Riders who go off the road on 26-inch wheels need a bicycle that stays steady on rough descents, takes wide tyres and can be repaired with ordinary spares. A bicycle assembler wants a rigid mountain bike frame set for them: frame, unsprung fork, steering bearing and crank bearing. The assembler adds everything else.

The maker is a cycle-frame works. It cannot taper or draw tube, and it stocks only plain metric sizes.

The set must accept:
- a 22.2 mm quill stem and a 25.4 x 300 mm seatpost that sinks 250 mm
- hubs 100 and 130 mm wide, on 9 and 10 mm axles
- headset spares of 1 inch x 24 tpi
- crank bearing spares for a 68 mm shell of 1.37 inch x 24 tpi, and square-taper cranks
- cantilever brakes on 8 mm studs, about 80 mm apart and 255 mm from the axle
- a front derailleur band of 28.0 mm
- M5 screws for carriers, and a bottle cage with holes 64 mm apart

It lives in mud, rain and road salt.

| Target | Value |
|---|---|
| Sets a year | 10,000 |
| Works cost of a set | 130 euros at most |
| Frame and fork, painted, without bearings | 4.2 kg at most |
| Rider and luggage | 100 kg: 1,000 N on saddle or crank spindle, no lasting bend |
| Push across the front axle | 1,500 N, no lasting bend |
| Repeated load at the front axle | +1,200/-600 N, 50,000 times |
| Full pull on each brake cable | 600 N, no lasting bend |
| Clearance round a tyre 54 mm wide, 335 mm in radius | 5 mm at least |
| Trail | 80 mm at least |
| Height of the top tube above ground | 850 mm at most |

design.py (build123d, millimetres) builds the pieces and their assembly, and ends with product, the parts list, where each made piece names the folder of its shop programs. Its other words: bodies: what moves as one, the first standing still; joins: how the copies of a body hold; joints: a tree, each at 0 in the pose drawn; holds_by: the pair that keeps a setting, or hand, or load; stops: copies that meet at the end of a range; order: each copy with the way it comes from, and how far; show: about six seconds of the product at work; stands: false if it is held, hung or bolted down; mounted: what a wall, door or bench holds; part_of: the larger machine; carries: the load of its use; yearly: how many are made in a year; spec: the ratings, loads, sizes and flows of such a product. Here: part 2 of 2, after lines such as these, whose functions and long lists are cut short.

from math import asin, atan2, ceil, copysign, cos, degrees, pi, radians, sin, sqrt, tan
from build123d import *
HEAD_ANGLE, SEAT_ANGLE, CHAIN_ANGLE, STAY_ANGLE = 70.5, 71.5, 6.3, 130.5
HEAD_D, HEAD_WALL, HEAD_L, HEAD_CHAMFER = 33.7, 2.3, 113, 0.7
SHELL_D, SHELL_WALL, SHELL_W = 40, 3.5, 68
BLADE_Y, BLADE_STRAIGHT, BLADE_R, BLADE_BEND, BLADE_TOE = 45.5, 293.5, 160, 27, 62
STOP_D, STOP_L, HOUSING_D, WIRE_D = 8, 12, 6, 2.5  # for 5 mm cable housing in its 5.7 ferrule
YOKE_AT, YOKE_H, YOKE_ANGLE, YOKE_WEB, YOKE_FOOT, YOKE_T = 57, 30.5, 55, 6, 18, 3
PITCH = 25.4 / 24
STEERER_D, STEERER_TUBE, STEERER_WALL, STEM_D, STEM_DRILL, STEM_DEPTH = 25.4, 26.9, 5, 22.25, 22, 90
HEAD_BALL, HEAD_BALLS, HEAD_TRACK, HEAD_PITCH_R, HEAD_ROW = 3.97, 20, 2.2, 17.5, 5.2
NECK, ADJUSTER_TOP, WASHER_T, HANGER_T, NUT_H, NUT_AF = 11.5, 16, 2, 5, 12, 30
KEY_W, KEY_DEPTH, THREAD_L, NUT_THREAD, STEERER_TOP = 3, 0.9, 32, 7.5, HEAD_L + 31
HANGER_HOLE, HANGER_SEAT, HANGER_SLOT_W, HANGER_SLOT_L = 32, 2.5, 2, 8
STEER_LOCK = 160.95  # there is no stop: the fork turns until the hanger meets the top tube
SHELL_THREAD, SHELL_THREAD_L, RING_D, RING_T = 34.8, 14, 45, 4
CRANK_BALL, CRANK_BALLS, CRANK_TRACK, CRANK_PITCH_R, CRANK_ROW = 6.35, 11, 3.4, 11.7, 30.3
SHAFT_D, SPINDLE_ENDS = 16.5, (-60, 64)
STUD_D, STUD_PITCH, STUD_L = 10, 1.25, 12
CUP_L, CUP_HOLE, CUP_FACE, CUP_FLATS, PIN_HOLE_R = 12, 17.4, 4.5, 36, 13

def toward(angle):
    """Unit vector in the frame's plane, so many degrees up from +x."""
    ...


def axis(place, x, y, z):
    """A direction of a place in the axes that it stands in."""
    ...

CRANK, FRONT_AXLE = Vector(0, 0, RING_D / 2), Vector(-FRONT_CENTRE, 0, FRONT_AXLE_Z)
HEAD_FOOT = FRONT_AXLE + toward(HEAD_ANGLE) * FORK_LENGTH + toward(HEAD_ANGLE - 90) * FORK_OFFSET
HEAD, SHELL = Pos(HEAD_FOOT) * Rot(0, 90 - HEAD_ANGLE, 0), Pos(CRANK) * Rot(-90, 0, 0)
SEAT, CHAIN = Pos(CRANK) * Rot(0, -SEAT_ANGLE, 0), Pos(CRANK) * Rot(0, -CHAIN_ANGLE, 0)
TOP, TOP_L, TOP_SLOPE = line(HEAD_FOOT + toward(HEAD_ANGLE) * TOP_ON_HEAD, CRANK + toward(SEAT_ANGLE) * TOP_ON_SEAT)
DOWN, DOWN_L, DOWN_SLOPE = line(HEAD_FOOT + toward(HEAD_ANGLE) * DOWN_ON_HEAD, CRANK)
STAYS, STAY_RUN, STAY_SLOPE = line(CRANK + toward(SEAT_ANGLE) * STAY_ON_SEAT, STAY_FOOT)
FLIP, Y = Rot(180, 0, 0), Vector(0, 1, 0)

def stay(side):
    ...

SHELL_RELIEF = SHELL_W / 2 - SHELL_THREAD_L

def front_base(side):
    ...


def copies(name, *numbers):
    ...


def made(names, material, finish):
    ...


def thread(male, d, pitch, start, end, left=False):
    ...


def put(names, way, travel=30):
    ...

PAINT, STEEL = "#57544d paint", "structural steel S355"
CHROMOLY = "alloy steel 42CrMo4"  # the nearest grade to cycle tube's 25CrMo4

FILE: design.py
pieces = {
    **made(["Seat tube", "Down tube", "Top tube", "Head tube", "Right seatstay", "Left seatstay", "Steerer", "Brake post"], CHROMOLY, PAINT),
    **made(["Shell", "Socket", "Bridge", "Collar", "Dropout", "Fork end", "Crown plate", "Crown brace", "Gusset", "Rear hanger", "Post base"], STEEL, PAINT),
    **made(["Stand plate", "Stay cap", "Cable loop", "Cable guide"], "steel DC01", PAINT),
    **made(["Binder ear", "Cable stop", "Bottle boss", "Stay tip"], "cold-heading steel C10C", PAINT),
    **made(["Lower cup", "Upper race", "Adjustable race"], "case-hardening steel 16MnCr5", "chrome"),
    **made(["Crown race", "Fixed cup", "Adjustable cup", "Spindle"], "case-hardening steel 16MnCr5", "blackened steel"),
    **made(["Keyed washer", "Front hanger", "Lockring"], STEEL, "chrome"),
    **made(["Locknut"], "cold-heading steel C10C", "chrome"),
    "Blade": {"bought": "raked fork blade of a chromoly tube set, butted, 28 x 20 oval to 14, domed and slotted", "material": CHROMOLY, "finish": PAINT},
    "Chainstay": {"bought": "S-bend chainstay of a chromoly tube set, 22.2 to 13, fluted, domed and slotted", "material": CHROMOLY, "finish": PAINT},
    "Ball ring": {"bought": f"caged ball ring for 1 inch headsets, {HEAD_BALLS} balls of {HEAD_BALL}", "material": "bearing steel 100Cr6", "finish": "chrome"},
    "Crank ball": {"bought": f"BALL {CRANK_BALL}"},
    "Bottle screw": {"bought": "ISO7045 M5x8", "finish": "black zinc flake"},
    "Crank nut": {"bought": "serrated flange crank nut M10x1.25, 14 across flats", "material": "steel C45", "finish": "blackened steel", "threads": [thread(False, STUD_D, STUD_PITCH, 0, 9)]},
}
planned = {
    "Shell": [thread(False, SHELL_THREAD, PITCH, s * SHELL_W / 2, s * SHELL_RELIEF, left=s > 0) for s in (1, -1)],
    "Fixed cup": [thread(True, SHELL_THREAD, PITCH, -CUP_L, -3, left=True)],
    "Adjustable cup": [thread(True, SHELL_THREAD, PITCH, -CUP_L, CUP_FACE)],
    "Spindle": [thread(True, STUD_D, STUD_PITCH, end + copysign(3, end), end + copysign(STUD_L, end)) for end in SPINDLE_ENDS],
    "Lockring": [thread(False, SHELL_THREAD, PITCH, 0, RING_T)],
    "Steerer": [thread(True, STEERER_D, PITCH, STEERER_TOP, STEERER_TOP - THREAD_L)],
    "Adjustable race": [thread(False, STEERER_D, PITCH, HEAD_ROW + 2, ADJUSTER_TOP)],
    "Locknut": [thread(False, STEERER_D, PITCH, 0, NUT_THREAD)],
}
for name, threads in planned.items():
    pieces[name]["threads"] = threads

UP, DOWNWARD, BACK = toward(HEAD_ANGLE), toward(HEAD_ANGLE + 180), toward(CHAIN_ANGLE)
STAY_UP, STAY_OUT = toward(STAY_SLOPE + 180), toward(STAY_SLOPE + 90)
PAIR, SEATSTAY = ((1, 1), (2, -1)), {1: "Right seatstay-1", 2: "Left seatstay-1"}  # copy number and side
product = {
    "name": "Steel mountain bike frame set",
    "yearly": 10000,
    "part_of": "bicycle",
    "pieces": pieces,
    "bodies": {
        "frame": ["Shell-1"],  # the balls, counted here, roll round in their grease between cup and cone
        "fork": [*(f"{n}-1" for n in ("Steerer", "Crown plate", "Crown brace", "Collar", "Crown race", "Adjustable race", "Keyed washer", "Front hanger", "Locknut")),
                 *copies("Blade", 1, 2), *copies("Fork end", 1, 2), *copies("Post base", 3, 4), *copies("Brake post", 3, 4)],
        "spindle": ["Spindle-1", *copies("Crank nut", 1, 2)],
    },
    "joins": [
        # TIG welds, their toes dressed smooth
        *[[f"{a}-1", f"{b}-1", "weld"] for a, b in (
            ("Seat tube", "Shell"), ("Down tube", "Shell"), ("Down tube", "Seat tube"), ("Top tube", "Seat tube"), ("Head tube", "Top tube"), ("Head tube", "Down tube"),
            ("Gusset", "Head tube"), ("Gusset", "Down tube"))],
        *[[f"Socket-{n}", "Shell-1", "weld"] for n in (1, 2)],
        *[[SEATSTAY[n], other, "weld"] for n in (1, 2) for other in ("Seat tube-1", "Bridge-1")],
        # brass brazed by torch; the crown with fillets of 5
        *[["Steerer-1", other, "solder"] for other in ("Crown brace-1", "Crown plate-1", "Collar-1")],
        *[[f"Blade-{n}", other, "solder"] for n in (1, 2) for other in ("Crown plate-1", "Crown brace-1", f"Fork end-{n}", f"Post base-{n + 2}")],
        *[[f"Chainstay-{n}", other, "solder"] for n in (1, 2) for other in (f"Socket-{n}", f"Dropout-{n}", "Stand plate-1")],
        *[[SEATSTAY[n], other, "solder"] for n in (1, 2) for other in (f"Stay tip-{n}", f"Stay cap-{n}", f"Post base-{n}", "Rear hanger-1")],
        *[[f"{a}-{n}", b, "solder"] for n in (1, 2) for a, b in (("Binder ear", "Seat tube-1"), ("Cable guide", "Down tube-1"), ("Bottle boss", "Down tube-1"))],
        *[[f"Stay tip-{n}", f"Dropout-{n}", "solder"] for n in (1, 2)],
        *[[f"Brake post-{n}", f"Post base-{n}", "solder"] for n in (1, 2, 3, 4)],
        *[[c, "Top tube-1", "solder"] for c in copies("Cable loop", 1, 2, 3)],
        *[[c, "Chainstay-1", "solder"] for c in copies("Cable stop", 2, 3)], ["Cable stop-1", "Rear hanger-1", "solder"],
        ["Lower cup-1", "Head tube-1", "press"], ["Upper race-1", "Head tube-1", "press"], ["Crown race-1", "Steerer-1", "press"],
    ],
    # The adjustable race and cup are screws too, set once and jammed by locknut and lockring
    "joints": [
        {"name": "steer", "type": "hinge", "on": "frame", "moves": "fork", "at": HEAD_FOOT, "axis": UP, "range": [-STEER_LOCK, STEER_LOCK], "holds_by": "hand"},
        {"name": "crank", "type": "hinge", "on": "frame", "moves": "spindle", "at": CRANK, "axis": [0, -1, 0]},
    ],
    "stops": [{"joint": "steer", "at": s * STEER_LOCK, "between": ["Front hanger-1", "Top tube-1"]} for s in (1, -1)],

    "order": [
        {"put": ["Shell-1"]}, put("Seat tube-1", toward(SEAT_ANGLE)), put("Down tube-1", toward(DOWN_SLOPE + 180)), put("Top tube-1", toward(TOP_SLOPE + 180)),
        put("Head tube-1", toward(HEAD_ANGLE + 90)), put("Gusset-1", toward(DOWN_SLOPE - 25)),
        put(copies("Socket", 1, 2), BACK),
        put(copies("Chainstay", 1, 2), BACK), put(copies("Dropout", 1, 2), BACK),
        *[step for n, s in PAIR for step in (
            {"group": f"seatstay {n}", "steps": [{"put": [SEATSTAY[n]]}, put(f"Stay tip-{n}", axis(stay(s), 1, 0, 0))]}, put(f"@seatstay {n}", Y * s))],
        put("Bridge-1", -STAY_UP, 80), put("Stand plate-1", axis(CHAIN, 0, 0, -1)),
        put("Stay cap-1", Y), put("Stay cap-2", -Y), put(copies("Binder ear", 1, 2), toward(SEAT_ANGLE - 90)),
        put("Rear hanger-1", STAY_OUT), put("Cable stop-1", STAY_OUT), put(copies("Post base", 1, 2), STAY_OUT), put(copies("Brake post", 1, 2), STAY_OUT),
        put([*copies("Cable loop", 1, 2, 3), *copies("Cable stop", 2, 3)], (0, 0, 1)), put(copies("Cable guide", 1, 2), toward(DOWN_SLOPE - 90)), put(copies("Bottle boss", 1, 2), toward(DOWN_SLOPE + 90)),
        {"group": "fork", "steps": [
            {"put": ["Steerer-1"]}, put("Crown brace-1", DOWNWARD), put("Crown plate-1", UP, 190),
            *[put(f"Blade-{n}", Y * s) for n, s in PAIR], put(copies("Fork end", 1, 2), toward(HEAD_ANGLE - BLADE_BEND + 180)),
            put("Collar-1", UP, 190), put(copies("Post base", 3, 4), toward(HEAD_ANGLE + 90)),
            put("Brake post-3", axis(front_base(1), 0, 0, -1)), put("Brake post-4", axis(front_base(-1), 0, 0, -1)),
            # Frame and fork are now aligned, their bearing shoulders are faced, their seats and threads cut, and they are painted
            put("Crown race-1", UP, 170)]},
        put("Fixed cup-1", Y), put(copies("Crank ball", *range(1, CRANK_BALLS + 1)), -Y, 80), put("Spindle-1", -Y, 130),
        # With the frame on its right side, the left row is bedded in grease on the spindle's cone, and the cup shuts it in
        put(copies("Crank ball", *range(CRANK_BALLS + 1, 2 * CRANK_BALLS + 1)), -Y, 60),
        put("Adjustable cup-1", -Y, 60), put("Lockring-1", -Y, 50), put("Crank nut-1", -Y), put("Crank nut-2", Y),
        put("Lower cup-1", DOWNWARD), put("Upper race-1", UP), put("Ball ring-1", DOWNWARD), put("@fork", DOWNWARD, 170),
        *[put(n, UP, 40) for n in ("Ball ring-2", "Adjustable race-1", "Front hanger-1", "Keyed washer-1", "Locknut-1")],
        put(copies("Bottle screw", 1, 2), toward(DOWN_SLOPE + 90)),
    ],
    "show": [{"move": {"steer": 75, "crank": 360}, "seconds": 1.5}, {"move": {"steer": -75, "crank": 1080}, "seconds": 3}, {"move": {"steer": 0, "crank": 1440}, "seconds": 1.5}],
    "carries": [{"on": ["Seat tube-1"], "newtons": 1000}, {"on": ["Spindle-1"], "newtons": 1000}],  # the rider, seated or on the pedals
    "stands": False,
    "mounted": [*copies("Dropout", 1, 2), *copies("Fork end", 1, 2)],  # on the wheels' axles, of which the front one steers with the fork
    "spec": {
        "loads": [  # one pedal on a 170 crank; a hand's full pull on each brake
            {"joint": "crank", "newton_metres": 170},  # it enters and leaves by the squares; the nuts only draw the cranks on
            {"on": "Front hanger-1", "newtons": 600, "way": DOWNWARD, "at": (HEAD * Pos(-HANGER_HOLE, 0, HEAD_L + ADJUSTER_TOP + HANGER_T)).position},
            {"on": "Cable stop-1", "newtons": 600, "way": -STAY_UP, "at": (STAYS * Pos(YOKE_AT, 0, YOKE_H + STOP_D / 2)).position},
            # A brake spreads both its posts at once, so that their side loads cancel
            {"on": "Brake post-1", "newtons": 500, "way": Y * 0.8 + STAY_UP * 0.6},
            {"on": "Brake post-3", "newtons": 500, "way": Y * 0.8 + UP * 0.6}],
        "grams": 5000,
        "mates": [["Brake post-1", "M6"], ["Dropout-1", "M5"], ["Fork end-1", "M5"], ["Spindle-1", "M10x1.25"]]},
}
